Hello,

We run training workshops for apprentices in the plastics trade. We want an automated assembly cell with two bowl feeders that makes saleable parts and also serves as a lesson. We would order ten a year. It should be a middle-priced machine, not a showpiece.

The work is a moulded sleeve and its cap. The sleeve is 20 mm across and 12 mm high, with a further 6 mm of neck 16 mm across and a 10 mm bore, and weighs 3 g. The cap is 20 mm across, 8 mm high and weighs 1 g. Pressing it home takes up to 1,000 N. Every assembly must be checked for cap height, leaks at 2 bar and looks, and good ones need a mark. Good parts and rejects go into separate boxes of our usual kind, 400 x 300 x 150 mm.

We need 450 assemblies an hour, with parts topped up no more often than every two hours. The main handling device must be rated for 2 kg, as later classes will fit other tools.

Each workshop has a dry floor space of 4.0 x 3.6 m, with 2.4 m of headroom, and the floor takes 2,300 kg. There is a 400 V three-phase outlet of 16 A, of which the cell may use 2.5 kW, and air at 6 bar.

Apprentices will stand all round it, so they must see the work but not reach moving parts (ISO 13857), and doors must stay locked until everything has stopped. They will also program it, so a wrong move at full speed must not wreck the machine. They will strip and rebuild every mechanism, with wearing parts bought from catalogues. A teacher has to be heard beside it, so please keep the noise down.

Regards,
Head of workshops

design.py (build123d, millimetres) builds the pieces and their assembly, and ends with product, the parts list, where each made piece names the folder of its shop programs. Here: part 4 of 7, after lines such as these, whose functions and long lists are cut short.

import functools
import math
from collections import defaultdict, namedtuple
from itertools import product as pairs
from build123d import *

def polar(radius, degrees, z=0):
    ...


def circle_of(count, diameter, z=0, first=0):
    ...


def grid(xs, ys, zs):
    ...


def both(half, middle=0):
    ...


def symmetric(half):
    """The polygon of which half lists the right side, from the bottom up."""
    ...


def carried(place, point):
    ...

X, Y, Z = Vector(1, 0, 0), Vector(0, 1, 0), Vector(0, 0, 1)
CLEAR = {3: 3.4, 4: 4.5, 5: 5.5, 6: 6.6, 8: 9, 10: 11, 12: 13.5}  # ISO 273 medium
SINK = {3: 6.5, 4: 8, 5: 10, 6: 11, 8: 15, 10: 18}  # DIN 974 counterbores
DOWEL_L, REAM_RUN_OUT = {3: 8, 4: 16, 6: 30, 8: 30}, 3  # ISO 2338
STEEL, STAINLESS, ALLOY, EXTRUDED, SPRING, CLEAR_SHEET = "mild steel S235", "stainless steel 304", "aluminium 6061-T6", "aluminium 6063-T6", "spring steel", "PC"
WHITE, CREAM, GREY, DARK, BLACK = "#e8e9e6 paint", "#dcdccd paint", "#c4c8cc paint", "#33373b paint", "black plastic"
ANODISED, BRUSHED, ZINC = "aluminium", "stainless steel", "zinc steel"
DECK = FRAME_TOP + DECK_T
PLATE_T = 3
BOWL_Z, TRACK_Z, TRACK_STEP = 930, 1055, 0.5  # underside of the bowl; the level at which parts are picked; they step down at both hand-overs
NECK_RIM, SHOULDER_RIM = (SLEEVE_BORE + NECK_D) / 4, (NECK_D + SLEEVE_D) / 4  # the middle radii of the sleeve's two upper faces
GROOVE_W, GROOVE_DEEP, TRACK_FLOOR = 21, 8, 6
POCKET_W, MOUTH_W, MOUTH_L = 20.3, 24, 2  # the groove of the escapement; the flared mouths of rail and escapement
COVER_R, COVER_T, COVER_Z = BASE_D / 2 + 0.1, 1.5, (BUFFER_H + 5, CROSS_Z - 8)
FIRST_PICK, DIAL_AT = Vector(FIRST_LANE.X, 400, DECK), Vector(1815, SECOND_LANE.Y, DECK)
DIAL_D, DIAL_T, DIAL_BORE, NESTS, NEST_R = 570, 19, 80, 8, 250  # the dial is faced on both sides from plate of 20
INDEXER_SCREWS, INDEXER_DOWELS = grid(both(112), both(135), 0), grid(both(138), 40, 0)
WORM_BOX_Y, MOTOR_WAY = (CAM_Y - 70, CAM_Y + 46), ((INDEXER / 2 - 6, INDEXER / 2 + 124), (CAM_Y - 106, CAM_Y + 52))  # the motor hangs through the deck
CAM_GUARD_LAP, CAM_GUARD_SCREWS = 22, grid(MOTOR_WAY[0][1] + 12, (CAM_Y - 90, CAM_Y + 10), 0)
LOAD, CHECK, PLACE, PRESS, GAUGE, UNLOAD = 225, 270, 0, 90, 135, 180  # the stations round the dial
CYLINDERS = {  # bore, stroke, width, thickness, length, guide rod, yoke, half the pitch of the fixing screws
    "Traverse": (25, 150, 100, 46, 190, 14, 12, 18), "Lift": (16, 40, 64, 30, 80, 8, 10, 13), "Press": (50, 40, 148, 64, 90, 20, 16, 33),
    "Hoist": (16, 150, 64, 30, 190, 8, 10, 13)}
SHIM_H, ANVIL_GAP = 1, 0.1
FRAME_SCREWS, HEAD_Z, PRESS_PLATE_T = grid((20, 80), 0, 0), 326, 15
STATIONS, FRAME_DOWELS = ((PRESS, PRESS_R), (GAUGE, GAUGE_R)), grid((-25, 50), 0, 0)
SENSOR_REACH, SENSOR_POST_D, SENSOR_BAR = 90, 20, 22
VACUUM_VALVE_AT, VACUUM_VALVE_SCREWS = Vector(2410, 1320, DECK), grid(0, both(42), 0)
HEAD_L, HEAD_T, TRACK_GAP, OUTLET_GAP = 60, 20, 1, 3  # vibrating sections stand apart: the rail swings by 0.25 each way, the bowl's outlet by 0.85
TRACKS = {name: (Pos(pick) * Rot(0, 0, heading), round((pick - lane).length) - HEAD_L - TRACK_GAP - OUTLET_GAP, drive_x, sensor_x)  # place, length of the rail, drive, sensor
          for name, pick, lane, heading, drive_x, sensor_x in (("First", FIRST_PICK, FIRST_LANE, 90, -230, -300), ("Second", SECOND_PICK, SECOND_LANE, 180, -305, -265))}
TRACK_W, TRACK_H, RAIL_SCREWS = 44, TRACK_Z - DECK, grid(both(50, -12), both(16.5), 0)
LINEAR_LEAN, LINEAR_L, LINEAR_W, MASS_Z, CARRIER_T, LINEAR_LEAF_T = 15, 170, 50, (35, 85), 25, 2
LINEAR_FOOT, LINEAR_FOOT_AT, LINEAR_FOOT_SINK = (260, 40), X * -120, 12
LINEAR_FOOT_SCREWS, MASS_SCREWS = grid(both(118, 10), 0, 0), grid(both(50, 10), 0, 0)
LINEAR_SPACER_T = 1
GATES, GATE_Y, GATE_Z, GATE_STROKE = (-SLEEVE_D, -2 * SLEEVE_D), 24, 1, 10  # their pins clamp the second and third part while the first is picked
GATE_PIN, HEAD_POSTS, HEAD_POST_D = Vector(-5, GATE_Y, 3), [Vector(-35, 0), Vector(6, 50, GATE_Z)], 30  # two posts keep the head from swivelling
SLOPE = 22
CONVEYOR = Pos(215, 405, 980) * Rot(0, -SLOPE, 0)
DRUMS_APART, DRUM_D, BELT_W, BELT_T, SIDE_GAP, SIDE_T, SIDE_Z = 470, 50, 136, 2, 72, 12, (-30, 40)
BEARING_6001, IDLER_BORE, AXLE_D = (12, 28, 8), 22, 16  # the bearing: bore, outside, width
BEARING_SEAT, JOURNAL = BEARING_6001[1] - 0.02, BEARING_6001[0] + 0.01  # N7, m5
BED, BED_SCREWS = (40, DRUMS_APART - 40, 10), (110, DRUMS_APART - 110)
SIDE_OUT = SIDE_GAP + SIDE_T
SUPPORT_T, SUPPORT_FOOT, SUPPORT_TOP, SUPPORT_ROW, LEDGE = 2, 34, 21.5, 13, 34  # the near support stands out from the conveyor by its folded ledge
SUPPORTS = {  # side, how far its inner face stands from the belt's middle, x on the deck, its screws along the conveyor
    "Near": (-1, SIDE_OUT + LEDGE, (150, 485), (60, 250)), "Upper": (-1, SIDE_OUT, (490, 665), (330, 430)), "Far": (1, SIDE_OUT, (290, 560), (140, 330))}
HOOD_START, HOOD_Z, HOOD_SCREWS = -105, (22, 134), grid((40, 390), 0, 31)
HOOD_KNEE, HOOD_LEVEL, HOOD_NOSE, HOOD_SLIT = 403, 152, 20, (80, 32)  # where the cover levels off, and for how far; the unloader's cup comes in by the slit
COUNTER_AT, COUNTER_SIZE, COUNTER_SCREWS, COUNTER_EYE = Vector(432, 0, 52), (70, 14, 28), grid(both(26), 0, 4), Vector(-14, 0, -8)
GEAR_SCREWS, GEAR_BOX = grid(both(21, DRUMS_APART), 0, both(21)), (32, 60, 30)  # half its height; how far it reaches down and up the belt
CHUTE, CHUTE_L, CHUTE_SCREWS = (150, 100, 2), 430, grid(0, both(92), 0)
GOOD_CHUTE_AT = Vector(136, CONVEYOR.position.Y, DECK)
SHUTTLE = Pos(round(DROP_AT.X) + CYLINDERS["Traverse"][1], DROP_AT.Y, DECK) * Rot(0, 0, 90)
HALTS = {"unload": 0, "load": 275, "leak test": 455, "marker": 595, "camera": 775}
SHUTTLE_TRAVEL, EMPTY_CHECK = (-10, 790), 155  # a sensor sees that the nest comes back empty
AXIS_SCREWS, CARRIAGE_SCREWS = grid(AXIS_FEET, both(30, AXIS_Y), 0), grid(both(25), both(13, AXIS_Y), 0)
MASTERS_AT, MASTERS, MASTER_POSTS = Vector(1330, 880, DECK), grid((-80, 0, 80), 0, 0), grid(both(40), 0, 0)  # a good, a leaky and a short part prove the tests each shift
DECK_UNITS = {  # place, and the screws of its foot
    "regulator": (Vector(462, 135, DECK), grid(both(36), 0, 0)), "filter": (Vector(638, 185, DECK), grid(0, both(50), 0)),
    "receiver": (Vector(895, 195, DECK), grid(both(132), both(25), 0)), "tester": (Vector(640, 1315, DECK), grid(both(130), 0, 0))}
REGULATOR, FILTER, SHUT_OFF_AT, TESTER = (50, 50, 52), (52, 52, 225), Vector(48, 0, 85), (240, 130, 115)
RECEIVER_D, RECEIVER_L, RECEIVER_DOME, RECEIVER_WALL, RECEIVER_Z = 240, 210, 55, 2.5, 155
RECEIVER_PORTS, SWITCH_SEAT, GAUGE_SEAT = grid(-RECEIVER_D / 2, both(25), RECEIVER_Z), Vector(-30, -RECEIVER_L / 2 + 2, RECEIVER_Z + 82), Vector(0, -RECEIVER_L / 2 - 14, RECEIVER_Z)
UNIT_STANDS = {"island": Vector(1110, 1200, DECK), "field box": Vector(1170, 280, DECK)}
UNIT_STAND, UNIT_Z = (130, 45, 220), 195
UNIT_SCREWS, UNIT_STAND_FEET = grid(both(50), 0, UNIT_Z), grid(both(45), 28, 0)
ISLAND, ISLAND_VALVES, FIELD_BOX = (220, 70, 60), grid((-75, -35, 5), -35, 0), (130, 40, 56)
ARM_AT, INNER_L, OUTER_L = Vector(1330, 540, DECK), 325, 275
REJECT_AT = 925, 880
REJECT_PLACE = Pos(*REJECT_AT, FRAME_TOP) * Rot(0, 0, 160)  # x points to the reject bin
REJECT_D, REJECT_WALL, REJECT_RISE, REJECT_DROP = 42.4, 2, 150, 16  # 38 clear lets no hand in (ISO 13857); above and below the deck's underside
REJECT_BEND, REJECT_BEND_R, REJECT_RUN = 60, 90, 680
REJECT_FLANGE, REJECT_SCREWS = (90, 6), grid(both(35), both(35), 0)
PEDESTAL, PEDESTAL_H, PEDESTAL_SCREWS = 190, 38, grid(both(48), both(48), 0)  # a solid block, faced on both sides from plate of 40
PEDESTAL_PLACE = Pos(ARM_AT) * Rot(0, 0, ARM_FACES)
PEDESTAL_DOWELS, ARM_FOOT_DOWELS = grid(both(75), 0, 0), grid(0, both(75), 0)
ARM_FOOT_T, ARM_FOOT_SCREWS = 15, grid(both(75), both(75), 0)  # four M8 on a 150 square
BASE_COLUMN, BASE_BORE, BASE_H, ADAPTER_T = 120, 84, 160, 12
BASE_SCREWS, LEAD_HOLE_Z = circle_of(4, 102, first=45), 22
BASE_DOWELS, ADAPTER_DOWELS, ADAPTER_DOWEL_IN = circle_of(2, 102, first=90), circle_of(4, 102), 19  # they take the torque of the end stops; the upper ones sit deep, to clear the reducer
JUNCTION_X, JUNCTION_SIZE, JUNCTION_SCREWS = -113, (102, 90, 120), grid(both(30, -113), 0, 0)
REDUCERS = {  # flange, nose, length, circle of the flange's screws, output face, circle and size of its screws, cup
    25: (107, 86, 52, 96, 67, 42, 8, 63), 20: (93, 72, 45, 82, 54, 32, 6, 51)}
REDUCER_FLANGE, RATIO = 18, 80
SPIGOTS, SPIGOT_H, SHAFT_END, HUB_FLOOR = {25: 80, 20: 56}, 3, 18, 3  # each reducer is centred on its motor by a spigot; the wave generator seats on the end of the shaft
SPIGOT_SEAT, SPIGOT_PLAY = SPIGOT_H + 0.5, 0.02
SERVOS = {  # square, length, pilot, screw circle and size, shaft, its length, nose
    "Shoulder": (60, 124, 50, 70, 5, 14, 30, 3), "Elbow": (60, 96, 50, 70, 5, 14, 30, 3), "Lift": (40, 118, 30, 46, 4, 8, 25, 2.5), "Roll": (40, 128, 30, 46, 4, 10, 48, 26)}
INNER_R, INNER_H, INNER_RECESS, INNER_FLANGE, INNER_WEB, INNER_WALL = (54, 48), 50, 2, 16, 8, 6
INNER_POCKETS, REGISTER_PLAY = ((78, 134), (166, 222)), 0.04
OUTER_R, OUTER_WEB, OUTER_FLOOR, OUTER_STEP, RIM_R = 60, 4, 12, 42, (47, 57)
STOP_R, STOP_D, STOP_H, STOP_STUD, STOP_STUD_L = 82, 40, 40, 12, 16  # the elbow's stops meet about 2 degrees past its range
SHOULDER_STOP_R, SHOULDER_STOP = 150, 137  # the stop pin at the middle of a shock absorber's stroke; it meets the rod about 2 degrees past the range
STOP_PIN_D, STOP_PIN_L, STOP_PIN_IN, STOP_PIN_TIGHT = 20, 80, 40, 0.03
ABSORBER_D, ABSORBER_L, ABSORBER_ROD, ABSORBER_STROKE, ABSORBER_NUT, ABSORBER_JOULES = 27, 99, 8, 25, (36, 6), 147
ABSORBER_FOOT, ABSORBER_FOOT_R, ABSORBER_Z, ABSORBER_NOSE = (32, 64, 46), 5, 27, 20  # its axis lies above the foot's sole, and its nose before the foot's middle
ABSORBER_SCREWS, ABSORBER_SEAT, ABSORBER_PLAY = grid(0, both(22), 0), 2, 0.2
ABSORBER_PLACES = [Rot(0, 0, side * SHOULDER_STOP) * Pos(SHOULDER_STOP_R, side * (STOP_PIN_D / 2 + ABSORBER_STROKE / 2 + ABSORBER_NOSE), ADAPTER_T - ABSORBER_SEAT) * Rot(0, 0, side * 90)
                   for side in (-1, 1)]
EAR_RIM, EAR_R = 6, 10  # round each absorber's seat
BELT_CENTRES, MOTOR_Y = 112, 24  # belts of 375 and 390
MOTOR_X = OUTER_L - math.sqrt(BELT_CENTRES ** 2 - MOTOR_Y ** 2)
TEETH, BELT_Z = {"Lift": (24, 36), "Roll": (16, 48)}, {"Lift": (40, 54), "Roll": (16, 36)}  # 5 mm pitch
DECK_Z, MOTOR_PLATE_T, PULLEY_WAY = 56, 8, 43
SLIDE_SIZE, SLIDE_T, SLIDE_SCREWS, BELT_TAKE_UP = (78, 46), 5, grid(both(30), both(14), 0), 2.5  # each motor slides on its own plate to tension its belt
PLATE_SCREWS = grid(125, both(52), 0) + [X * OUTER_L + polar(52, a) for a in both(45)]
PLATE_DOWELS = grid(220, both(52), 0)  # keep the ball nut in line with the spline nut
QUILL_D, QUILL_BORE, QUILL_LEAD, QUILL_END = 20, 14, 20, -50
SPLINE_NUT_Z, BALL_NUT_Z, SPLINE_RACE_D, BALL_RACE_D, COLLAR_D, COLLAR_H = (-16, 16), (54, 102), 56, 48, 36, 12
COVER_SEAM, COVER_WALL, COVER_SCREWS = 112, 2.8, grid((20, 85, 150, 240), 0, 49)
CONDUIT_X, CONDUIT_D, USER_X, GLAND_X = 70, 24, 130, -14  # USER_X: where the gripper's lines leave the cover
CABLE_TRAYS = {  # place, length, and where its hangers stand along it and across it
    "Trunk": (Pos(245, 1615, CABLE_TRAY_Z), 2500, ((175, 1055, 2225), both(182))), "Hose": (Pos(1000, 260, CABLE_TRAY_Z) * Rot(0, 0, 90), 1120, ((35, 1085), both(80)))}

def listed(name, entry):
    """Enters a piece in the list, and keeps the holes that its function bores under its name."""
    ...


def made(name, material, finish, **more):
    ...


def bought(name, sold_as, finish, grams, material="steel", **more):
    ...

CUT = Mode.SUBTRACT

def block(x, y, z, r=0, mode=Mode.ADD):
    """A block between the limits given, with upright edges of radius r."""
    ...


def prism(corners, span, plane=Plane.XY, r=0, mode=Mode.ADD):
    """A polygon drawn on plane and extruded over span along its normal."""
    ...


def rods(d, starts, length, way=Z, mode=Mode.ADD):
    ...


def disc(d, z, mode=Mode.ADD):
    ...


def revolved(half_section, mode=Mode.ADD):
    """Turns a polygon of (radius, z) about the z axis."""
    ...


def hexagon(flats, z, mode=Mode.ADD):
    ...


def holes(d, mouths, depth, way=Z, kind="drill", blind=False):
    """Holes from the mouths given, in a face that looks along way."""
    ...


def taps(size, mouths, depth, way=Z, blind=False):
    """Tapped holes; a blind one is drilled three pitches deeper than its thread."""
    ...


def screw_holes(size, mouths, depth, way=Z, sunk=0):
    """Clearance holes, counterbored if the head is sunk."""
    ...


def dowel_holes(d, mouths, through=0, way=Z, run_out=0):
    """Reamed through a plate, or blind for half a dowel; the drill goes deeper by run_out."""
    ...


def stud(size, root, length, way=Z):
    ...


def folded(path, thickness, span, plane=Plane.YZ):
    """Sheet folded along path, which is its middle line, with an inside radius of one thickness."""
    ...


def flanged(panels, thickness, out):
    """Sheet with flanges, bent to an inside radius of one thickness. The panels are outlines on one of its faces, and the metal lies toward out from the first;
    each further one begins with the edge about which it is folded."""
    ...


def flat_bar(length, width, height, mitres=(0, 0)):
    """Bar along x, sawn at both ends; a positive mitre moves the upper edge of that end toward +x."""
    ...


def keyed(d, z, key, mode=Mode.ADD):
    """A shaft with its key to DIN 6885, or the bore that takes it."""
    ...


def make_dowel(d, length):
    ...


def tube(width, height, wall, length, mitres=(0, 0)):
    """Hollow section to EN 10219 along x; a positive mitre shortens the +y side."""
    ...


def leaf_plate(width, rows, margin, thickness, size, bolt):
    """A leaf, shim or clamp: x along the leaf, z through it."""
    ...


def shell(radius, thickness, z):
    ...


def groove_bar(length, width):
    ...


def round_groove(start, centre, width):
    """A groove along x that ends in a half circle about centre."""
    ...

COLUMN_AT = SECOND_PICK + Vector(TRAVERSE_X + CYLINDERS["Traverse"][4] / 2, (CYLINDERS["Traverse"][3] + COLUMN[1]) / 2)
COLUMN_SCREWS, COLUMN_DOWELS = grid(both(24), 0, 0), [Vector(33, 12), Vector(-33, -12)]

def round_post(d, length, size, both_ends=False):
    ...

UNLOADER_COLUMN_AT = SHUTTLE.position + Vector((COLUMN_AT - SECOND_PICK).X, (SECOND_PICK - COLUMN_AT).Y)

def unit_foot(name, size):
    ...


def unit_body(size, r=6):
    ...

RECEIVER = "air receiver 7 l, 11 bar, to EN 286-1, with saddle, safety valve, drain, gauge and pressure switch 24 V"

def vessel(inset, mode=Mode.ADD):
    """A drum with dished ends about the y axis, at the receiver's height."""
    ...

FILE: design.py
@bought("Air receiver", RECEIVER, "#85857f paint", 4600)
def make_air_receiver():  # keeps the pressure of the leak test steady while the cylinders draw air
    r = RECEIVER_D / 2
    with BuildPart() as p:
        unit_foot("receiver", (RECEIVER_D + 44, 80))
        for y in both(36):
            block(both(75), both(3, y), (0, RECEIVER_Z - 60))
        vessel(0)
        rods(16, [q + X * 5 for q in RECEIVER_PORTS], 19, -X)
        rods(18, [(0, 0, RECEIVER_Z + r - 5)], 33)  # safety valve
        rods(14, [(0, 0, RECEIVER_Z - r + 5)], 21, -Z)  # drain
        rods(20, [GAUGE_SEAT, SWITCH_SEAT], 28, Y)
        vessel(RECEIVER_WALL, CUT)
        taps(10, [GAUGE_SEAT, SWITCH_SEAT], 12, -Y)
        rods(4, [GAUGE_SEAT, SWITCH_SEAT], 32, Y, CUT)
        rods(6, [q + X * 8 for q in RECEIVER_PORTS], 22, -X, CUT)
    return p.part


def round_instrument(d, depth):
    with BuildPart() as p:
        disc(d, (0, depth))
        fillet(p.edges().group_by(Axis.Z)[-1], 3)
        disc(d - 9, (depth - 2, depth), CUT)
        stud(10, (0, 0, 0), 10, -Z)
    return p.part


@bought("Receiver gauge", RECEIVER, "#ecece6 plastic", 110, "ABS")
def make_receiver_gauge():
    return round_instrument(63, 24)


@bought("Pressure switch", RECEIVER, "#ecece6 plastic", 90, "ABS")
def make_pressure_switch():
    return round_instrument(56, 28)


LEAK_TESTER = "pressure decay leak tester, 0 to 2.5 bar, with its fill valve, fieldbus, 24 V 12 W"
FILL_VALVE_AT = Vector(20, 0, TESTER[2])


@bought("Leak tester", LEAK_TESTER, WHITE, 2800, "aluminium")
def make_leak_tester():
    x, y, z = TESTER
    with BuildPart() as p:
        unit_foot("tester", (x + 40, 40))
        unit_body(TESTER)
        block((0, x / 2 - 20), (-y / 2, 2 - y / 2), (45, z - 18), mode=CUT)  # display
        rods(12, tester_ports(), 12, -Y)
        taps(12, [FILL_VALVE_AT], 14, blind=True)
    return p.part


def tester_ports():
    """Air and fieldbus."""
    return grid((-92, -68), -TESTER[1] / 2, 50)


@bought("Fill valve", LEAK_TESTER, "#b83a40 paint", 340, "aluminium")
def make_fill_valve():
    with BuildPart() as p:
        unit_body((70, 44, 36), 4)
        rods(12, [(0, -22, 18)], 12, -Y)
        stud(12, (0, 0, 0), 12, -Z)
    return p.part


@made("Unit stand", STAINLESS, BRUSHED)
def make_unit_stand():
    width, foot, height = UNIT_STAND
    with BuildPart() as p:
        folded([(PLATE_T / 2, height), (PLATE_T / 2, PLATE_T / 2), (foot, PLATE_T / 2)], PLATE_T, both(width / 2))
        screw_holes(5, UNIT_SCREWS, PLATE_T, -Y)
        screw_holes(6, [q + Z * PLATE_T for q in UNIT_STAND_FEET], PLATE_T)
    return p.part


def hung_box(size, count):
    """A box on the face of a stand, with a row of sockets underneath."""
    block(both(size[0] / 2), (-size[1], 0), both(size[2] / 2, UNIT_Z), 4)
    rods(12, sockets(size, count), 12)
    taps(5, UNIT_SCREWS, 10, Y, True)


def sockets(size, count):
    return grid([19 * (k - (count - 1) / 2) for k in range(count)], -size[1] / 2, UNIT_Z - size[2] / 2 - 12)


ISLAND_SOCKETS, FIELD_SOCKETS, ISLAND_TOP, ISLAND_VALVE_H = 8, 6, UNIT_Z + ISLAND[2] / 2, 30
ISLAND_INPUTS = grid((55, 85), -ISLAND[1] / 2, ISLAND_TOP)


@bought("Valve island", "valve island, three 5/2 valves and eight inputs, fieldbus, 24 V 6 W", "#9aa2c6 paint", 1370, "aluminium")
def make_valve_island():
    with BuildPart() as p:
        hung_box(ISLAND, ISLAND_SOCKETS)
        for q in ISLAND_VALVES:
            block(both(15, q.X), both(ISLAND[1] / 2 - 2, q.Y), (ISLAND_TOP, ISLAND_TOP + ISLAND_VALVE_H - 8), 3)
            rods(10, grid(q.X, both(14, q.Y), ISLAND_TOP), ISLAND_VALVE_H)
        rods(12, ISLAND_INPUTS, 12)
        rods(16, [(ISLAND[0] / 2, -ISLAND[1] / 2, UNIT_Z)], 30, X)  # silencer
    return p.part


@bought("Field box", "fieldbus I/O box, six M12 sockets, IP 67, 24 V 3 W", "#e08a56 plastic", 320, "PA6")
def make_field_box():
    with BuildPart() as p:
        hung_box(FIELD_BOX, FIELD_SOCKETS)
    return p.part


# ======== Linear feeders and escapements ========
LINEAR_SLOPE = math.tan(math.radians(LINEAR_LEAN))
CARRIER_Z = TRACK_H + TRACK_STEP - TRACK_FLOOR - CARRIER_T / 2
LINEAR_ROWS = MASS_Z[0] + 14, CARRIER_Z
LINEAR_MIDDLE = sum(LINEAR_ROWS) / 2
LINEAR_HOLES = (LINEAR_ROWS[1] - LINEAR_MIDDLE) / math.cos(math.radians(LINEAR_LEAN))
LINEAR_BOLT = 14


def linear_start(z):
    """Where the rear leaf lies at height z; the leaves lean back from the way of the parts."""
    return -LINEAR_L / 2 - (z - LINEAR_MIDDLE) * LINEAR_SLOPE


def linear_bar(middle, height, row):
    """A bar between the two leaves, with their threads at height row."""
    flat_bar(LINEAR_L, LINEAR_W, height, (-LINEAR_LEAN, -LINEAR_LEAN))
    out, shift = Vector(1, 0, LINEAR_SLOPE).normalized(), (middle - row) * LINEAR_SLOPE
    taps(5, grid(shift, both(LINEAR_BOLT), row - middle), 12, -out, True)
    taps(5, grid(shift + LINEAR_L, both(LINEAR_BOLT), row - middle), 12, out, True)


@made("Linear foot", STEEL, WHITE)
def make_linear_foot():  # ties the counter mass solidly to the deck, so that the long rail can't pitch
    with BuildPart() as p:
        height = MASS_Z[0]
        flat_bar(*LINEAR_FOOT, height)
        screw_holes(8, [q - LINEAR_FOOT_AT + Z * height / 2 for q in LINEAR_FOOT_SCREWS], height)
        screw_holes(8, [q - LINEAR_FOOT_AT - Z * height / 2 for q in MASS_SCREWS], height, -Z, LINEAR_FOOT_SINK)
    return p.part


@made("Counter mass", STEEL, WHITE)
def make_counter_mass():
    middle, height = sum(MASS_Z) / 2, MASS_Z[1] - MASS_Z[0]
    start = X * linear_start(middle)
    with BuildPart() as p:
        linear_bar(middle, height, LINEAR_ROWS[0])
        taps(8, [q - start - Z * height / 2 for q in MASS_SCREWS], 16, -Z, True)
        taps(5, [q - start + Z * height / 2 for q in grid(-32, both(17), 0)], 12, blind=True)
    return p.part


@made("Rail carrier", ALLOY, ANODISED)
def make_rail_carrier():
    start = X * linear_start(CARRIER_Z)
    with BuildPart() as p:
        linear_bar(CARRIER_Z, CARRIER_T, CARRIER_Z)
        taps(4, [q - start + Z * CARRIER_T / 2 for q in RAIL_SCREWS], 9, blind=True)
        screw_holes(5, [Vector(15, y, CARRIER_T / 2) - start for y in both(14)], CARRIER_T, sunk=8)
    return p.part


@made("Linear leaf spring", SPRING, "blackened steel")
def make_linear_leaf_spring():
    return leaf_plate(LINEAR_W, both(LINEAR_HOLES), 10, LINEAR_LEAF_T, 5, LINEAR_BOLT)


@made("Linear spacer", STAINLESS, BRUSHED)
def make_linear_spacer():  # holds the leaf off the counter mass and the carrier, so that it bends alike both ways
    return leaf_plate(LINEAR_W, [0], 10, LINEAR_SPACER_T, 5, LINEAR_BOLT)


@made("Linear clamp", STEEL, ZINC)
def make_linear_clamp():
    return leaf_plate(LINEAR_W, [0], 10, 5, 5, LINEAR_BOLT)


@bought("Linear magnet", "vibrator electromagnet 200 V 0.3 A", "#26282a paint", 520)
def make_linear_magnet():
    with BuildPart() as p:
        block((-40, 5), both(25), (0, 4))
        block((-24, 4), both(22), (4, 42), 4)
        block((4, 7), both(18), (14, 36))
        screw_holes(5, grid(-32, both(17), 4), 4)
    return p.part


@made("Linear armature", STEEL, ZINC)
def make_linear_armature():  # hangs from the carrier, 1 mm from the magnet's poles
    with BuildPart() as p:
        flat_bar(36, 40, 14)
        taps(5, grid(0, both(14), 0), 12, -X, True)
    return p.part


def track_rail(name):
    _, length, middle, _ = TRACKS[name]
    with BuildPart() as p:
        groove_bar(length, TRACK_W)
        round_groove(0, MOUTH_L, MOUTH_W)
        screw_holes(4, [q + (middle + HEAD_L + TRACK_GAP + length, 0, GROOVE_DEEP) for q in RAIL_SCREWS], GROOVE_DEEP + TRACK_FLOOR)
    return p.part


@made("First track rail", STAINLESS, BRUSHED)
def make_first_track_rail():
    return track_rail("First")


@made("Second track rail", STAINLESS, BRUSHED)
def make_second_track_rail():
    return track_rail("Second")


GATE_SCREWS = grid(2.5, (GATE_Y + 10, GATE_Y + 32), 0)
GATE_SEATS = [Vector(x - GATE_PIN.X, 0, GATE_Z) for x in GATES]


@made("Escapement head", ALLOY, ANODISED)
def make_escapement_head():  # z = 0 is the level of the track
    low = GROOVE_DEEP - HEAD_T
    with BuildPart() as p:
        block((-HEAD_L, 20), (-22, 66), (low, GROOVE_DEEP), 4)
        block((-HEAD_L, 20), (GATE_Y, 66), (GATE_Z, GROOVE_DEEP), mode=CUT)
        round_groove(-HEAD_L, 0, POCKET_W)
        round_groove(-HEAD_L, MOUTH_L - HEAD_L, MOUTH_W)
        for q in HEAD_POSTS:
            screw_holes(6, [q], q.Z - low, sunk=q.Z + 7)
        taps(4, [at + q for at in GATE_SEATS for q in GATE_SCREWS], GATE_Z - low)
        holes(4.5, [at + GATE_PIN for at in GATE_SEATS], GATE_Y - POCKET_W / 2, Y)
    return p.part


@made("Escapement post", ALLOY, ANODISED)
def make_escapement_post():
    return round_post(HEAD_POST_D, TRACK_H + GROOVE_DEEP - HEAD_T - SHIM_H, 6, True)


GATE = f"compact cylinder, bore 10, stroke {GATE_STROKE}, 6 bar, with position sensor"


@bought("Gate cylinder", GATE, ANODISED, 40, "aluminium")
def make_gate_cylinder():  # its rod points along -y from y = GATE_Y
    with BuildPart() as p:
        block((-9, 9), (GATE_Y, GATE_Y + 40), (0, 20))
        rods(4.1, [GATE_PIN], 26, Y, CUT)
        screw_holes(4, [q + Z * 20 for q in GATE_SCREWS], 20)
    return p.part


@bought("Gate pin", GATE, "steel", 3.5)
def make_gate_pin():
    with BuildPart() as p:
        rods(4, [GATE_PIN + Y * 26], 26 + GATE_Y - 14, -Y)
    return p.part


# ======== Conveyor ========
TAKE_UP = 8  # the idler's slot, each way


def support_screws(*names):
    return [q for name in names for q in grid(SUPPORTS[name][3], 0, SUPPORT_ROW)]


def support_feet(name):
    sign, out, (start, end), _ = SUPPORTS[name]
    return grid((start + 35, end - 35), sign * (out + 22), 0)


def conveyor_side(driven):
    """x along the belt, y up; the inside is the face z = 0, and on the driven side the face z = SIDE_T."""
    inner, way = (SIDE_T, Z) if driven else (0, -Z)
    with BuildPart() as p:
        block((-32, DRUMS_APART + 32), SIDE_Z, (0, SIDE_T), 8)
        block(both(TAKE_UP + 6.1), both(6.1), (0, SIDE_T), 6, CUT)
        rods(IDLER_BORE, [(DRUMS_APART, 0, 0)], SIDE_T, mode=CUT)
        rods(BEARING_SEAT, [(DRUMS_APART, 0, inner)], BEARING_6001[2], -way, CUT)
        screw_holes(5, grid(BED_SCREWS, DRUM_D / 2 - BED[2] / 2, SIDE_T - inner), SIDE_T, -way, 5.5)
        taps(5, [(q.X, q.Z, SIDE_T - inner) for q in HOOD_SCREWS + (support_screws("Far") + GEAR_SCREWS if driven else support_screws("Near", "Upper"))], SIDE_T, -way)
        screw_holes(5, [(-32, 0, SIDE_T / 2)], 20, -X)
    return p.part


@made("Near conveyor side", ALLOY, ANODISED)
def make_near_conveyor_side():
    return conveyor_side(False)


@made("Far conveyor side", ALLOY, ANODISED)
def make_far_conveyor_side():
    return conveyor_side(True)


@made("Slider bed", ALLOY, ANODISED)
def make_slider_bed():
    with BuildPart() as p:
        block(BED[:2], both(SIDE_GAP), both(BED[2] / 2))
        for sign in (-1, 1):
            taps(5, grid(BED_SCREWS, sign * SIDE_GAP, 0), 12, Y * sign, True)
    return p.part


DRUM_END, GEAR_BOX_L = SIDE_GAP - 2, 46


@made("Drive drum", STAINLESS, BRUSHED)
def make_drive_drum():  # along z; the long journal takes the gearmotor
    r, j, long = DRUM_D / 2, JOURNAL / 2, SIDE_OUT + GEAR_BOX_L
    with BuildPart() as p:
        revolved([(0, -SIDE_OUT + 2), (j - 0.6, -SIDE_OUT + 2), (j, -SIDE_OUT + 2.6), (j, -SIDE_GAP), (8, -SIDE_GAP), (8, -DRUM_END), (r - 0.4, -DRUM_END), (r, -DRUM_END + 35),
                  (r, DRUM_END - 35), (r - 0.4, DRUM_END), (8, DRUM_END), (8, SIDE_GAP), (j, SIDE_GAP), (j, long + 13.4), (j - 0.6, long + 14), (0, long + 14)])
        taps(4, [(j, 0, long + 7)], 2 * j, X)  # a cross screw takes the torque
    return p.part


@made("Idler drum", ALLOY, ANODISED)
def make_idler_drum():
    r, seat, deep = DRUM_D / 2, BEARING_SEAT / 2, DRUM_END - BEARING_6001[2]
    half = [(IDLER_BORE / 2, deep), (seat, deep), (seat, DRUM_END - 0.5), (seat + 0.5, DRUM_END), (r - 0.5, DRUM_END), (r, DRUM_END - 0.5)]
    with BuildPart() as p:
        revolved([(u, -v) for u, v in half] + half[::-1])
    return p.part


@made("Idler axle", STAINLESS, BRUSHED)
def make_idler_axle():
    j, deep = JOURNAL / 2, DRUM_END - BEARING_6001[2]
    half = [(0, SIDE_OUT + 2), (j - 0.6, SIDE_OUT + 2), (j, SIDE_OUT + 1.4), (j, deep), (AXLE_D / 2, deep)]
    with BuildPart() as p:
        revolved([(u, -v) for u, v in half] + half[::-1])
        taps(5, grid(j, 0, both(SIDE_GAP + SIDE_T / 2)), 2 * j, X)
    return p.part


def bearing_ring(inner):
    bore, outside, width = BEARING_6001
    with BuildPart() as p:
        shell(bore / 2, 2.55, (0, width)) if inner else shell(bore / 2 + 2.6, (outside - bore) / 2 - 2.6, (0, width))
    return p.part


@listed("Bearing inner ring", {"bought": "BEARING 6001"})
def make_bearing_inner_ring():
    return bearing_ring(True)


@listed("Bearing outer ring", {"bought": "BEARING 6001"})
def make_bearing_outer_ring():
    return bearing_ring(False)


def endless(ends, thickness, z):
    """A belt round two wheels, each given by its centre and radius."""
    with BuildSketch(Plane.XY.offset(z[0])) as band:
        for extra, mode in ((thickness, Mode.ADD), (0, CUT)):
            (a, ra), (b, rb) = ((Vector(c), r + extra) for c, r in ends)
            toward = math.degrees(math.atan2((b - a).Y, (b - a).X))
            turn = math.degrees(math.acos((ra - rb) / (b - a).length))
            with BuildLine():
                ThreePointArc(a + polar(ra, toward + turn), a - polar(ra, toward), a + polar(ra, toward - turn))
                Line(a + polar(ra, toward - turn), b + polar(rb, toward - turn))
                ThreePointArc(b + polar(rb, toward - turn), b + polar(rb, toward), b + polar(rb, toward + turn))
                Line(b + polar(rb, toward + turn), a + polar(ra, toward + turn))
            make_face(mode=mode)
    extrude(band.sketch, amount=z[1] - z[0], dir=Z)


@bought("Conveyor belt", f"endless grip-top PU belt {BELT_W} x {2 * DRUMS_APART + math.pi * DRUM_D:.0f}", "#2a2d30 rubber", 420, "TPU")
def make_conveyor_belt():
    with BuildPart() as p:
        endless((((0, 0), DRUM_D / 2 + 0.02), ((DRUMS_APART, 0), DRUM_D / 2 + 0.02)), BELT_T, both(BELT_W / 2))
    return p.part


BELT_MOTOR = "worm gear motor 22:1, 400 V 60 W, with encoder"


@bought("Belt gearmotor", BELT_MOTOR, "#9aa0a6 paint", 2900, "aluminium")
def make_belt_gearmotor():  # z is the drum's axis, from the face of the conveyor's side
    with BuildPart() as p:
        block(both(GEAR_BOX[0]), (-GEAR_BOX[1], GEAR_BOX[2]), (0, GEAR_BOX_L), 6)
        rods(40, [(-32, -40, GEAR_BOX_L / 2 + 16)], 12, -X)
        rods(72, [(-44, -40, GEAR_BOX_L / 2 + 24)], 130, -X)
        disc(20.2, (0, GEAR_BOX_L), CUT)
        disc(38, both(7.1, GEAR_BOX_L / 2), CUT)
        screw_holes(5, [(q.X - DRUMS_APART, q.Z, GEAR_BOX_L) for q in GEAR_SCREWS], GEAR_BOX_L, sunk=5)
    return p.part


@bought("Belt worm wheel", BELT_MOTOR, "bronze", 150, "bronze")
def make_belt_worm_wheel():
    with BuildPart() as p:
        disc(20, (0.5, GEAR_BOX_L + 14))
        disc(36, both(7, GEAR_BOX_L / 2))
        disc(BEARING_6001[0] + 0.04, (0, GEAR_BOX_L + 14), CUT)
        holes(4.1, [(0, 10, GEAR_BOX_L + 7)], 20, Y)
        holes(SINK[4], [(0, 10, GEAR_BOX_L + 7)], 1, Y, "sink", True)
    return p.part


SUPPORT_PLACE = Pos(0, CONVEYOR.position.Y, DECK)


def on_slope(along, y, z):
    """A point of the conveyor, as seen from the deck under the middle of its belt."""
    return carried(SUPPORT_PLACE.inverse() * CONVEYOR, (along, y, z))


def slope_at(x, z):
    """How far up the conveyor its line z passes over x."""
    return (x - on_slope(0, 0, z).X) / math.cos(math.radians(SLOPE))

def conveyor_support(name):
    """A sheet from the deck up to the conveyor's side, with its foot folded outward; one that stands off reaches the side by a ledge and a tab."""
    sign, out, (start, end), _ = SUPPORTS[name]
    y, wall, top = sign * out, sign * SIDE_OUT, SUPPORT_TOP if out == SIDE_OUT else -SUPPORT_T
    low, high = slope_at(start, top), slope_at(end, top)
    heel = [Vector(x, y, 0) for x in (start, end)]
    panels = [[*heel, on_slope(high, y, top), on_slope(low, y, top)], [*heel, *(q + Y * sign * SUPPORT_FOOT for q in heel[::-1])]]
    if y != wall:
        past_axle = TAKE_UP + AXLE_D
        panels += [[on_slope(*q, top) for q in ((low, y), (high, y), (high, wall), (low, wall))],
                   [on_slope(s, wall, z) for s, z in ((past_axle, top), (high, top), (high, SUPPORT_TOP), (past_axle, SUPPORT_TOP))]]
    with BuildPart() as p:
        flanged(panels, SUPPORT_T, Y * sign)
        screw_holes(5, [on_slope(q.X, wall + sign * SUPPORT_T, q.Z) for q in support_screws(name)], SUPPORT_T, Y * sign)
        screw_holes(6, [q + Z * SUPPORT_T for q in support_feet(name)], SUPPORT_T)
    return p.part


@made("Near conveyor support", STAINLESS, BRUSHED)
def make_near_conveyor_support():
    return conveyor_support("Near")


@made("Upper conveyor support", "steel DC01", "#74787a paint")
def make_upper_conveyor_support():
    return conveyor_support("Upper")


@made("Far conveyor support", STAINLESS, BRUSHED)
def make_far_conveyor_support():
    return conveyor_support("Far")


@made("Conveyor cover", "steel DC01", "#3c414a paint")
def make_conveyor_cover():
    low, high = HOOD_Z
    level, down = X.rotate(Axis.Y, SLOPE), -Z.rotate(Axis.Y, SLOPE)
    start, knee = Vector(HOOD_START, 0, high), Vector(HOOD_KNEE, 0, high)
    brow, nose = knee + level * (HOOD_LEVEL - HOOD_NOSE), knee + level * HOOD_LEVEL + down * HOOD_NOSE
    chin = lambda z: nose + down * ((z - nose.Z) / down.Z)
    gear_x, gear_z = DRUMS_APART - GEAR_BOX[1] - 4, GEAR_BOX[0] + 3
    hems = {-1: [chin(low)], 1: [chin(gear_z), Vector(gear_x, 0, gear_z), Vector(gear_x, 0, low)]}  # the far wall is cut back round the gearmotor
    edge, slit, length = SIDE_OUT - COVER_T, HOOD_SLIT[1] / 2, HOOD_LEVEL - HOOD_NOSE
    roof = symmetric([(edge, 0), (edge, length), (slit, length), (slit, HOOD_LEVEL - HOOD_SLIT[0])])
    with BuildPart() as p:
        flanged([[start - Y * SIDE_OUT, knee - Y * SIDE_OUT, knee + Y * SIDE_OUT, start + Y * SIDE_OUT],
                 *([q + Y * sign * SIDE_OUT for q in (start, knee, brow, nose, *hem, Vector(HOOD_START, 0, low))] for sign, hem in hems.items()),
                 [knee + Y * y + level * along for y, along in roof[-1:] + roof[:-1]]], COVER_T, Z)
        for sign in (-1, 1):
            screw_holes(5, [q + Y * sign * (SIDE_OUT + COVER_T) for q in HOOD_SCREWS], COVER_T, Y * sign)
        outside = COUNTER_AT - Y * (SIDE_OUT + COVER_T)
        screw_holes(4, [outside + q for q in COUNTER_SCREWS], COVER_T, -Y)
        holes(7, [outside + COUNTER_EYE], COVER_T, -Y)
    return p.part


@bought("Part counter", "laser sensor 70 x 28 x 14 with background suppression, PNP, 24 V", "#e08a2e plastic", 45, "PA6")
def make_part_counter():  # looks across the belt, just over its side
    x, y, z = COUNTER_SIZE
    with BuildPart() as p:
        block(both(x / 2), (-y, 0), both(z / 2), 3)
        rods(6, [COUNTER_EYE], 1, -Y, CUT)
        taps(4, COUNTER_SCREWS, 10, Y, True)
    return p.part


@made("Chute", STAINLESS, BRUSHED)
def make_chute():
    with BuildPart() as p:
        tube(*CHUTE, CHUTE_L)
    return p.part


@made("Chute flange", STAINLESS, BRUSHED)
def make_chute_flange():
    with BuildPart() as p:
        block(both(CHUTE[1] / 2 + 10), both(CHUTE[0] / 2 + 30), (0, PLATE_T), 8)
        block(both(CHUTE[1] / 2 + 0.2), both(CHUTE[0] / 2 + 0.2), (0, PLATE_T), 3, CUT)
        screw_holes(6, [q + Z * PLATE_T for q in CHUTE_SCREWS], PLATE_T)
    return p.part


@made("Reject tube", STAINLESS, BRUSHED)
def make_reject_tube():  # leads bad parts to the bin at the left side
    with BuildPart() as p:
        with BuildLine() as path:
            centre = Vector(REJECT_BEND_R, 0, -REJECT_DROP)
            bend = [centre + (X * -REJECT_BEND_R).rotate(Axis.Y, -REJECT_BEND * share) for share in (0, 0.5, 1)]
            Line(Z * REJECT_RISE, bend[0])
            ThreePointArc(*bend)
            Line(bend[-1], bend[-1] + (Z * -REJECT_RUN).rotate(Axis.Y, -REJECT_BEND))
        with BuildSketch(Plane.XY.offset(REJECT_RISE)):
            Circle(REJECT_D / 2)
            Circle(REJECT_D / 2 - REJECT_WALL, mode=CUT)
        sweep(path=path.line)
    return p.part


@made("Reject flange", STAINLESS, BRUSHED)
def make_reject_flange():
    size, thickness = REJECT_FLANGE
    with BuildPart() as p:
        block(both(size / 2), both(size / 2), (-thickness, 0), 8)
        disc(REJECT_D + 0.4, (-thickness, 0), CUT)
        screw_holes(6, REJECT_SCREWS, thickness)
    return p.part


# ======== What the deck is drilled for ========
def station_place(angle, radius):
    return Pos(DIAL_AT) * Rot(0, 0, angle) * Pos(radius, 0)


def test_place(name):
    return SHUTTLE * Pos(HALTS[name], CYLINDERS["Lift"][3] / 2) * Rot(0, 0, 90)


TEST_TOOLS = {"leak test": "Seal head", "marker": "Marking punch"}
FRAME_PLACES = [station_place(*where) for where in STATIONS] + [test_place(name) for name in TEST_TOOLS]
TEST_SENSORS = {"empty": (carried(SHUTTLE, X * EMPTY_CHECK), -45, "Middle"), "camera": (carried(SHUTTLE, X * HALTS["camera"]), 0, "Middle")}
SENSORS = {  # where each looks, which way its arm points, its post; those for sleeves look at the rim of the neck, beside the bore
    "nest": (DIAL_AT + polar(NEST_R + NECK_RIM, CHECK), 120, "Middle"), "cap": (DIAL_AT + polar(NEST_R, 45), 225, "Middle"),
    **{name: (carried(place, (sensor, NECK_RIM, 0)), place.orientation.Z - 90, "Middle") for name, (place, _, _, sensor) in TRACKS.items()}, **TEST_SENSORS}


def sensor_foot(name):
    at, heading, _ = SENSORS[name]
    return at - polar(SENSOR_REACH, heading)


def deck_openings():
    motor = [(DIAL_AT.X + x) for x in MOTOR_WAY[0]], [(DIAL_AT.Y + y) for y in MOTOR_WAY[1]]
    return [motor, (both(CHUTE[1] / 2 + 4, GOOD_CHUTE_AT.X), both(CHUTE[0] / 2 + 4, GOOD_CHUTE_AT.Y)), [both(REJECT_D / 2 + 2, v) for v in REJECT_AT]]


def deck_threads():
    return [(10, [DIAL_AT + q for q in INDEXER_SCREWS] + [carried(PEDESTAL_PLACE, q) for q in PEDESTAL_SCREWS]),
            (8, [carried(place, q + X * middle) for place, _, middle, _ in TRACKS.values() for q in LINEAR_FOOT_SCREWS]),
            (6, [carried(SUPPORT_PLACE, q) for name in SUPPORTS for q in support_feet(name)] + [GOOD_CHUTE_AT + q for q in CHUTE_SCREWS] + [carried(REJECT_PLACE, q) for q in REJECT_SCREWS]
             + [DIAL_AT + q for q in CAM_GUARD_SCREWS] + [carried(SHUTTLE, q) for q in AXIS_SCREWS] + [at + q for at, feet in DECK_UNITS.values() for q in feet]
             + [at + q for at in UNIT_STANDS.values() for q in UNIT_STAND_FEET]),
            (4, [VACUUM_VALVE_AT + q for q in VACUUM_VALVE_SCREWS])]


def deck_bores():
    return [(10, [carried(place, q) for place in FRAME_PLACES for q in FRAME_SCREWS] + [at + q for at in (COLUMN_AT, UNLOADER_COLUMN_AT) for q in COLUMN_SCREWS]),
            (8, [sensor_foot(name) for name in SENSORS] + [MASTERS_AT + q for q in MASTER_POSTS]),
            (6, [carried(place, q) for place, *_ in TRACKS.values() for q in HEAD_POSTS] + [carried(place, q) for name, (place, _, _) in CABLE_TRAYS.items() for q in tray_hangers(name)])]


def deck_dowels():
    return [(8, [DIAL_AT + q for q in INDEXER_DOWELS] + [carried(PEDESTAL_PLACE, q) for q in PEDESTAL_DOWELS] + [carried(place, q) for place in FRAME_PLACES for q in FRAME_DOWELS]),
            (6, [at + q for at in (COLUMN_AT, UNLOADER_COLUMN_AT) for q in COLUMN_DOWELS])]


# ======== SCARA arm: pedestal and base ========
@made("Pedestal", ALLOY, WHITE)
def make_pedestal():  # x points to the middle of the shoulder's range
    with BuildPart() as p:
        block(both(PEDESTAL / 2), both(PEDESTAL / 2), (-PEDESTAL_H, 0), 12)
        screw_holes(10, PEDESTAL_SCREWS, PEDESTAL_H, sunk=12)
        taps(8, ARM_FOOT_SCREWS, 18, blind=True)
        dowel_holes(6, ARM_FOOT_DOWELS, run_out=REAM_RUN_OUT)
        dowel_holes(8, [q - Z * PEDESTAL_H for q in PEDESTAL_DOWELS], way=-Z, run_out=REAM_RUN_OUT)
    return p.part


@made("Arm foot", STEEL, WHITE)
def make_arm_foot():  # x points to the middle of the shoulder's range
    with BuildPart() as p:
        prism([(90, -90), (90, 90), (-90, 90), (-168, 48), (-168, -48), (-90, -90)], (0, ARM_FOOT_T), r=12)
        screw_holes(8, [q + Z * ARM_FOOT_T for q in ARM_FOOT_SCREWS], ARM_FOOT_T)
        screw_holes(8, BASE_SCREWS, ARM_FOOT_T, -Z, 9)
        screw_holes(5, JUNCTION_SCREWS, ARM_FOOT_T, -Z, 6)
        dowel_holes(6, [q + Z * ARM_FOOT_T for q in ARM_FOOT_DOWELS], ARM_FOOT_T)
        dowel_holes(8, [q + Z * ARM_FOOT_T for q in BASE_DOWELS], ARM_FOOT_T)
    return p.part


def reducer_screws(size, z=0):
    return circle_of(8, REDUCERS[size][3], z, 22.5)


def output_screws(size, z=0):
    return circle_of(8, REDUCERS[size][5], z, 22.5)


def servo_screws(name, z=0):
    return circle_of(4 if SERVOS[name][0] > 40 else 2, SERVOS[name][3], z, 45)


@made("Arm base", ALLOY, WHITE)
def make_arm_base():
    r, bore = BASE_COLUMN / 2, BASE_BORE / 2
    with BuildPart() as p:
        revolved([(bore + 1, 0), (r - 1, 0), (r, 1), (r, BASE_H - 1), (r - 1, BASE_H), (bore + 1, BASE_H), (bore, BASE_H - 1), (bore, 1)])
        taps(8, BASE_SCREWS, 18, -Z, True)
        taps(5, reducer_screws(25, BASE_H), 12, blind=True)
        dowel_holes(8, BASE_DOWELS, way=-Z)
        holes(8, [q + Z * BASE_H for q in ADAPTER_DOWELS], ADAPTER_DOWEL_IN + REAM_RUN_OUT, kind="ream", blind=True)
        holes(22, [(-r, 0, LEAD_HOLE_Z)], r - bore + 2, -X)
    return p.part


@bought("Junction box", "die-cast junction box with motor and signal sockets and a conduit gland", WHITE, 620, "aluminium")
def make_junction_box():
    x, y, z = JUNCTION_SIZE
    with BuildPart() as p:
        block(both(x / 2), both(y / 2), (0, z), 8)
        rods(36, [(GLAND_X, 0, z)], 22)
        rods(34, [(-x / 2, 0, 60)], 18, -X)
        block(both(x / 2 - 3), both(y / 2 - 3), (10, z - 3), 5, CUT)
        rods(22, [(x / 2, 0, LEAD_HOLE_Z)], 3, -X, CUT)
        taps(5, [q - X * JUNCTION_X for q in JUNCTION_SCREWS], 10, -Z)
    return p.part


@made("Motor adapter", ALLOY, ANODISED)
def make_motor_adapter():  # carries the shoulder's motor below, its reducer above, and a shock absorber on each ear; the conduit rises between the ears
    r, (length, width, _) = BASE_COLUMN / 2, ABSORBER_FOOT
    right, left = ([carried(place, (x, side * (width / 2 + EAR_RIM), -place.position.Z)) for x in both(length / 2 + EAR_RIM)] for place, side in zip(ABSORBER_PLACES, (1, -1)))
    fork = left[1] - polar(left[1].Y / math.sin(math.radians(SHOULDER_STOP)), SHOULDER_STOP)
    tangent = X.get_angle(left[0]) - math.degrees(math.acos(r / left[0].length))
    with BuildPart() as p:
        with BuildSketch():
            with BuildLine():
                ThreePointArc(polar(r, -tangent), X * r, polar(r, tangent))
                FilletPolyline(polar(r, tangent), *left, fork, *right[::-1], polar(r, -tangent), radius=EAR_R)
            make_face()
        extrude(amount=ADAPTER_T, dir=Z)
        with BuildSketch(*ABSORBER_PLACES):
            RectangleRounded(length + ABSORBER_PLAY, width + ABSORBER_PLAY, ABSORBER_FOOT_R)
        extrude(amount=ABSORBER_SEAT, mode=CUT)
        disc(SERVOS["Shoulder"][2] + SPIGOT_PLAY, (0, ADAPTER_T), CUT)
        disc(SPIGOTS[25] + SPIGOT_PLAY, (ADAPTER_T - SPIGOT_SEAT, ADAPTER_T), CUT)
        dowel_holes(8, [q + Z * ADAPTER_T for q in ADAPTER_DOWELS], ADAPTER_T)
        screw_holes(5, reducer_screws(25, ADAPTER_T), ADAPTER_T)
        taps(5, servo_screws("Shoulder", ADAPTER_T - SPIGOT_SEAT), ADAPTER_T - SPIGOT_SEAT)
        screw_holes(10, [carried(place, q) for place in ABSORBER_PLACES for q in ABSORBER_SCREWS], ADAPTER_T - ABSORBER_SEAT)
    return p.part


@bought("Shock absorber", f"hydraulic shock absorber M{ABSORBER_D} x 1.5, stroke {ABSORBER_STROKE}, {ABSORBER_JOULES} J a stroke, self-compensating, with hardened rod, positive stop, lock nut and steel foot", ZINC, 940)
def make_shock_absorber():
    length, width, height = ABSORBER_FOOT
    nose = Vector(-ABSORBER_NOSE, 0, ABSORBER_Z)
    with BuildPart() as p:
        block(both(length / 2), both(width / 2), (0, height), ABSORBER_FOOT_R)
        chamfer(p.edges().group_by(Axis.Z)[0], 0.5)
        rods(ABSORBER_D, [nose], ABSORBER_L, X)
        rods(ABSORBER_ROD, [nose], ABSORBER_STROKE, -X)
        with BuildSketch(Plane.YZ.offset(length / 2)):
            with Locations((0, ABSORBER_Z)):
                RegularPolygon(ABSORBER_NUT[0] / 2, 6, major_radius=False)
        extrude(amount=ABSORBER_NUT[1])
        taps(10, ABSORBER_SCREWS, 23, -Z, True)
    return p.part


@bought("Stop pin", f"hardened dowel pin ISO 8735 A {STOP_PIN_D} x {STOP_PIN_L}, 60 HRC", "steel", 185)
def make_stop_pin():  # its air flat and pulling thread aren't drawn
    return make_dowel(STOP_PIN_D, STOP_PIN_L)


@bought("Stop buffer", f"stop post 20 with a seating collar, stud M{STOP_STUD} 10.9 and a polyurethane sleeve {STOP_D} x {STOP_H}", "#26282a plastic", 180)
def make_stop_buffer():
    with BuildPart() as p:
        disc(STOP_D, (0, STOP_H))
        hexagon(10, (STOP_H - 8, STOP_H), CUT)
        stud(STOP_STUD, (0, 0, 0), STOP_STUD_L, -Z)
    return p.part


# ======== Servo motors and strain wave gears ========
def servo(name):
    """The flange is z = 0, the shaft points to -z."""
    square, length, pilot, _, size, shaft, _, nose = SERVOS[name]
    with BuildPart() as p:
        block(both(square / 2), both(square / 2), (0, length - 24))
        chamfer(p.edges().filter_by(Axis.Z), square / 10)
        disc(square - 6, (length - 24, length))  # encoder
        disc(pilot, (-nose, 0))
        disc(shaft + 0.1, (-nose, length - 10), CUT)
        disc(square / 2 + 1, (13.9, length - 39.9), CUT)
        screw_holes(size, servo_screws(name, length), length, sunk=length - 6)
    return p.part


def rotor(name):
    square, length, _, _, _, shaft, out, nose = SERVOS[name]
    with BuildPart() as p:
        disc(shaft, (-out, length - 12))
        disc(square / 2, (14, length - 40))
        keyed(shaft, (-out, -out + 14), 5 if shaft > 10 else 3)
        if shaft > 10:
            taps(5, [Z * -out], 10, -Z, True)
    return p.part


MOTORS = {"Shoulder": "AC servo motor 400 W, 1.27 N m, 17-bit absolute encoder", "Elbow": "AC servo motor 200 W, 0.64 N m, 17-bit absolute encoder",
          "Lift": "AC servo motor 100 W, 0.32 N m, brake 0.32 N m, 17-bit absolute encoder", "Roll": "AC servo gearmotor 100 W, 5:1, 1.5 N m, brake 0.32 N m, 17-bit absolute encoder"}
MOTOR_GRAMS = {"Shoulder": (1000, 300), "Elbow": (680, 220), "Lift": (560, 110), "Roll": (720, 150)}


@bought("Shoulder motor", MOTORS["Shoulder"], "#26282a paint", MOTOR_GRAMS["Shoulder"][0], "aluminium")
def make_shoulder_motor():
    return servo("Shoulder")


@bought("Shoulder rotor", MOTORS["Shoulder"], "steel", MOTOR_GRAMS["Shoulder"][1])
def make_shoulder_rotor():
    return rotor("Shoulder")


@bought("Elbow motor", MOTORS["Elbow"], "#26282a paint", MOTOR_GRAMS["Elbow"][0], "aluminium")
def make_elbow_motor():
    return servo("Elbow")


@bought("Elbow rotor", MOTORS["Elbow"], "steel", MOTOR_GRAMS["Elbow"][1])
def make_elbow_rotor():
    return rotor("Elbow")


@bought("Lift motor", MOTORS["Lift"], "#26282a paint", MOTOR_GRAMS["Lift"][0], "aluminium")
def make_lift_motor():
    return servo("Lift")


@bought("Lift rotor", MOTORS["Lift"], "steel", MOTOR_GRAMS["Lift"][1])
def make_lift_rotor():
    return rotor("Lift")


@bought("Roll motor", MOTORS["Roll"], "#26282a paint", MOTOR_GRAMS["Roll"][0], "aluminium")
def make_roll_motor():
    return servo("Roll")


@bought("Roll rotor", MOTORS["Roll"], "steel", MOTOR_GRAMS["Roll"][1])
def make_roll_rotor():
    return rotor("Roll")


def circular_spline(size):
    """The housing, with the outer ring of the crossed roller bearing; the motor's side is z = 0."""
    flange, nose, length, _, output, _, _, cup = REDUCERS[size]
    r, spigot = output / 2 + 0.05, SPIGOTS[size] / 2
    with BuildPart() as p:
        revolved([(cup / 2 + 0.3, -SPIGOT_H), (spigot - 0.5, -SPIGOT_H), (spigot, 0.5 - SPIGOT_H), (spigot, 0),
                  (flange / 2, 0), (flange / 2, REDUCER_FLANGE), (nose / 2, REDUCER_FLANGE), (nose / 2, length - 4), (r, length - 4),
                  (r, length - 8), (r + 4, length - 12), (r, length - 16), (r, REDUCER_FLANGE), (cup / 2 + 0.3, REDUCER_FLANGE - 4)])
        screw_holes(5, reducer_screws(size, REDUCER_FLANGE), REDUCER_FLANGE)
    return p.part


def flexspline(size):
    """The cup, on the output flange and the inner ring of the crossed roller bearing."""
    _, _, length, _, output, _, screw, cup = REDUCERS[size]
    r = output / 2
    with BuildPart() as p:
        revolved([(cup / 2 - 1, 2), (cup / 2, 2), (cup / 2, length - 20), (r, length - 20), (r, length - 16), (r + 4, length - 12), (r, length - 8), (r, length),
                  (0, length), (0, length - 20), (cup / 2 - 1, length - 20)])
        taps(screw, output_screws(size, length), 1.6 * screw, blind=True)
    return p.part


def wave_generator(size):
    with BuildPart() as p:
        disc(REDUCERS[size][7] - 2.2, (3, 14))
        disc(26, (14, SHAFT_END + HUB_FLOOR))
        keyed(SERVOS["Shoulder"][5] + 0.02, (3, SHAFT_END), 5, CUT)
        screw_holes(5, [Z * (SHAFT_END + HUB_FLOOR)], HUB_FLOOR)
    return p.part


def strain_wave(size):
    return f"strain wave reducer size {size}, ratio {RATIO}, with crossed roller bearing, oil seals and an O-ring in its mounting face"


@bought("Shoulder circular spline", strain_wave(25), "steel", 850)
def make_shoulder_circular_spline():
    return circular_spline(25)


@bought("Shoulder flexspline", strain_wave(25), "steel", 500)
def make_shoulder_flexspline():
    return flexspline(25)


@bought("Shoulder wave generator", strain_wave(25), "steel", 150)
def make_shoulder_wave_generator():
    return wave_generator(25)


@bought("Elbow circular spline", strain_wave(20), "steel", 570)
def make_elbow_circular_spline():
    return circular_spline(20)


@bought("Elbow flexspline", strain_wave(20), "steel", 310)
def make_elbow_flexspline():
    return flexspline(20)


@bought("Elbow wave generator", strain_wave(20), "steel", 100)
def make_elbow_wave_generator():
    return wave_generator(20)


# ======== Links ========
def two_round(ends, z, mode=Mode.ADD):
    """The outline round two circles on the x axis, each given by its centre and radius."""
    (a, ra), (b, rb) = ((Vector(x, 0), r) for x, r in ends)
    turn = math.degrees(math.acos((ra - rb) / (b - a).length))
    with BuildSketch(Plane.XY.offset(z[0])) as plan:
        with BuildLine():
            ThreePointArc(a + polar(ra, turn), a - X * ra, a + polar(ra, -turn))
            Line(a + polar(ra, -turn), b + polar(rb, -turn))
            ThreePointArc(b + polar(rb, -turn), b + X * rb, b + polar(rb, turn))
            Line(b + polar(rb, turn), a + polar(ra, turn))
        make_face()
    extrude(plan.sketch, amount=z[1] - z[0], dir=Z, mode=mode)


@made("Inner link", ALLOY, WHITE)
def make_inner_link():
    with BuildPart() as p:
        two_round(((0, INNER_R[0]), (INNER_L, INNER_R[1])), (0, INNER_H))
        for x in INNER_POCKETS:  # hollow from below, with a rib
            block(x, both(INNER_R[1] - INNER_WALL), (0, INNER_H - INNER_WEB), 12, CUT)
        disc(REDUCERS[25][4] + REGISTER_PLAY, (0, INNER_RECESS), CUT)
        disc(REDUCERS[25][5] + 18, (INNER_FLANGE, INNER_H), CUT)
        rods(REDUCERS[20][4] + REGISTER_PLAY, [(INNER_L, 0, INNER_H)], INNER_RECESS, -Z, CUT)
        rods(REDUCERS[20][5] + 26, [(INNER_L, 0, 0)], INNER_H - INNER_FLANGE, mode=CUT)
        screw_holes(8, output_screws(25, INNER_FLANGE), INNER_FLANGE - INNER_RECESS)
        screw_holes(6, [q + X * INNER_L for q in output_screws(20, INNER_H - INNER_FLANGE)], INNER_FLANGE - INNER_RECESS, -Z)
        rods(STOP_PIN_D - STOP_PIN_TIGHT, [X * SHOULDER_STOP_R], STOP_PIN_IN, mode=CUT)  # the stop pin's seat, in the rib
        taps(STOP_STUD, [(INNER_L - STOP_R, 0, INNER_H)], STOP_STUD_L + 3, blind=True)
    return p.part


@bought("Link plug", "soft cover plug 60", "#e8e9e6 plastic", 12, "TPE")
def make_link_plug():
    with BuildPart() as p:
        r = REDUCERS[25][5] / 2 + 9
        revolved([(0, 2), (r + 2, 2), (r + 4, 0), (r + 0.2, 0), (r + 0.2, -7), (r - 0.8, -8), (r - 2, -8), (r - 2, 0), (0, 0)])
    return p.part


@made("Outer link", ALLOY, WHITE)
def make_outer_link():
    quill = X * OUTER_L
    with BuildPart() as p:
        two_round(((0, OUTER_R), (OUTER_L, OUTER_R)), (0, OUTER_STEP))
        two_round(((0, RIM_R[1]), (OUTER_L, RIM_R[1])), (OUTER_STEP, DECK_Z))
        two_round(((0, RIM_R[0]), (OUTER_L, RIM_R[0])), (OUTER_FLOOR, DECK_Z), CUT)
        block((110, 225), both(38), (OUTER_WEB, OUTER_FLOOR), 12, CUT)
        disc(SERVOS["Elbow"][2] + SPIGOT_PLAY, (0, OUTER_FLOOR), CUT)
        disc(SPIGOTS[20] + SPIGOT_PLAY, (0, SPIGOT_SEAT), CUT)
        rods(SPLINE_RACE_D + REGISTER_PLAY, [quill], OUTER_FLOOR, mode=CUT)
        taps(5, reducer_screws(20) + servo_screws("Elbow"), OUTER_FLOOR, -Z)
        taps(STOP_STUD, [X * STOP_R], OUTER_FLOOR, -Z)
        taps(4, [quill + q for q in circle_of(4, 64, first=45)], OUTER_FLOOR, -Z)
        taps(4, [q + Z * DECK_Z for q in PLATE_SCREWS], 10, blind=True)
        dowel_holes(4, [q + Z * DECK_Z for q in PLATE_DOWELS], run_out=REAM_RUN_OUT)
        for sign in (-1, 1):
            taps(4, [q + Y * sign * RIM_R[1] for q in COVER_SCREWS], RIM_R[1] - RIM_R[0], Y * sign)
    return p.part


MOTOR_AT = {"Lift": Vector(MOTOR_X, MOTOR_Y), "Roll": Vector(MOTOR_X, -MOTOR_Y)}


@made("Motor plate", ALLOY, ANODISED)
def make_motor_plate():
    top = Z * MOTOR_PLATE_T
    with BuildPart() as p:
        block((118, OUTER_L), both(RIM_R[1] - 0.5), (0, MOTOR_PLATE_T))
        rods(2 * RIM_R[1] - 1, [X * OUTER_L], MOTOR_PLATE_T)
        rods(BALL_RACE_D + REGISTER_PLAY, [X * OUTER_L], MOTOR_PLATE_T, mode=CUT)
        rods(PULLEY_WAY, MOTOR_AT.values(), MOTOR_PLATE_T, mode=CUT)
        screw_holes(4, [q + top for q in PLATE_SCREWS], MOTOR_PLATE_T)
        dowel_holes(4, [q + top for q in PLATE_DOWELS], MOTOR_PLATE_T)
        taps(4, [X * OUTER_L + q + top for q in circle_of(4, 56)] + [at + q + top for at in MOTOR_AT.values() for q in SLIDE_SCREWS], MOTOR_PLATE_T)
    return p.part


@made("Motor slide", STEEL, ZINC)
def make_motor_slide():
    with BuildPart() as p:
        block(*(both(size / 2) for size in SLIDE_SIZE), (0, SLIDE_T), 4)
        with BuildSketch():
            Circle(SERVOS["Lift"][2] / 2 + 0.15)
            with Locations(*SLIDE_SCREWS):
                SlotCenterToCenter(2 * BELT_TAKE_UP, CLEAR[4])
        extrude(amount=SLIDE_T, mode=CUT)
        taps(4, servo_screws("Lift", SLIDE_T), SLIDE_T)
    return p.part


def pulley_r(teeth):
    return teeth * 5 / (2 * math.pi) - 0.57


def pulley(name, driven):
    """HTD 5M, with flanges; a driven one is screwed to its nut."""
    teeth, (low, high) = TEETH[name][driven], BELT_Z[name]
    r = pulley_r(teeth)
    with BuildPart() as p:
        disc(2 * r, (low, high))
        rods(3, circle_of(teeth, 2 * r - 1, low), high - low, mode=CUT)
        for z in ((low, low + 1.5), (high - 1.5, high)):
            disc(2 * r + 5, z)
        if not driven:
            keyed(SERVOS[name][5] - 0.02, (low, high), 3, CUT)
        else:
            disc(QUILL_D + 2, (low, high), CUT)
            face, way = (high, Z) if name == "Roll" else (low, -Z)
            screw_holes(4, circle_of(4, 32, face, 45), high - low, way, 5)
    return p.part


def toothed_belt(name, width):
    with BuildPart() as p:
        endless(((MOTOR_AT[name], pulley_r(TEETH[name][0]) + 0.02), ((OUTER_L, 0), pulley_r(TEETH[name][1]) + 0.02)), 1.7, both(width / 2, sum(BELT_Z[name]) / 2))
    return p.part


@bought("Lift motor pulley", "pulley HTD 5M, 24 teeth, keyed", ANODISED, 40, "aluminium")
def make_lift_motor_pulley():
    return pulley("Lift", False)


@bought("Lift pulley", "pulley HTD 5M, 36 teeth", ANODISED, 75, "aluminium")
def make_lift_pulley():
    return pulley("Lift", True)


@bought("Roll motor pulley", "pulley HTD 5M, 16 teeth, keyed", ANODISED, 25, "aluminium")
def make_roll_motor_pulley():
    return pulley("Roll", False)


@bought("Roll pulley", "pulley HTD 5M, 48 teeth", ANODISED, 200, "aluminium")
def make_roll_pulley():
    return pulley("Roll", True)


@bought("Lift belt", "toothed belt HTD 5M, 375 x 10", "black rubber", 15, "rubber CR")
def make_lift_belt():
    return toothed_belt("Lift", 10)


@bought("Roll belt", "toothed belt HTD 5M, 390 x 15", "black rubber", 22, "rubber CR")
def make_roll_belt():
    return toothed_belt("Roll", 15)


SPLINE_UNIT, SCREW_UNIT = "rotary ball spline nut 20 with angular contact bearings", f"ball screw spline {QUILL_D} x {QUILL_LEAD}, hollow, with a rotary nut in angular contact bearings"
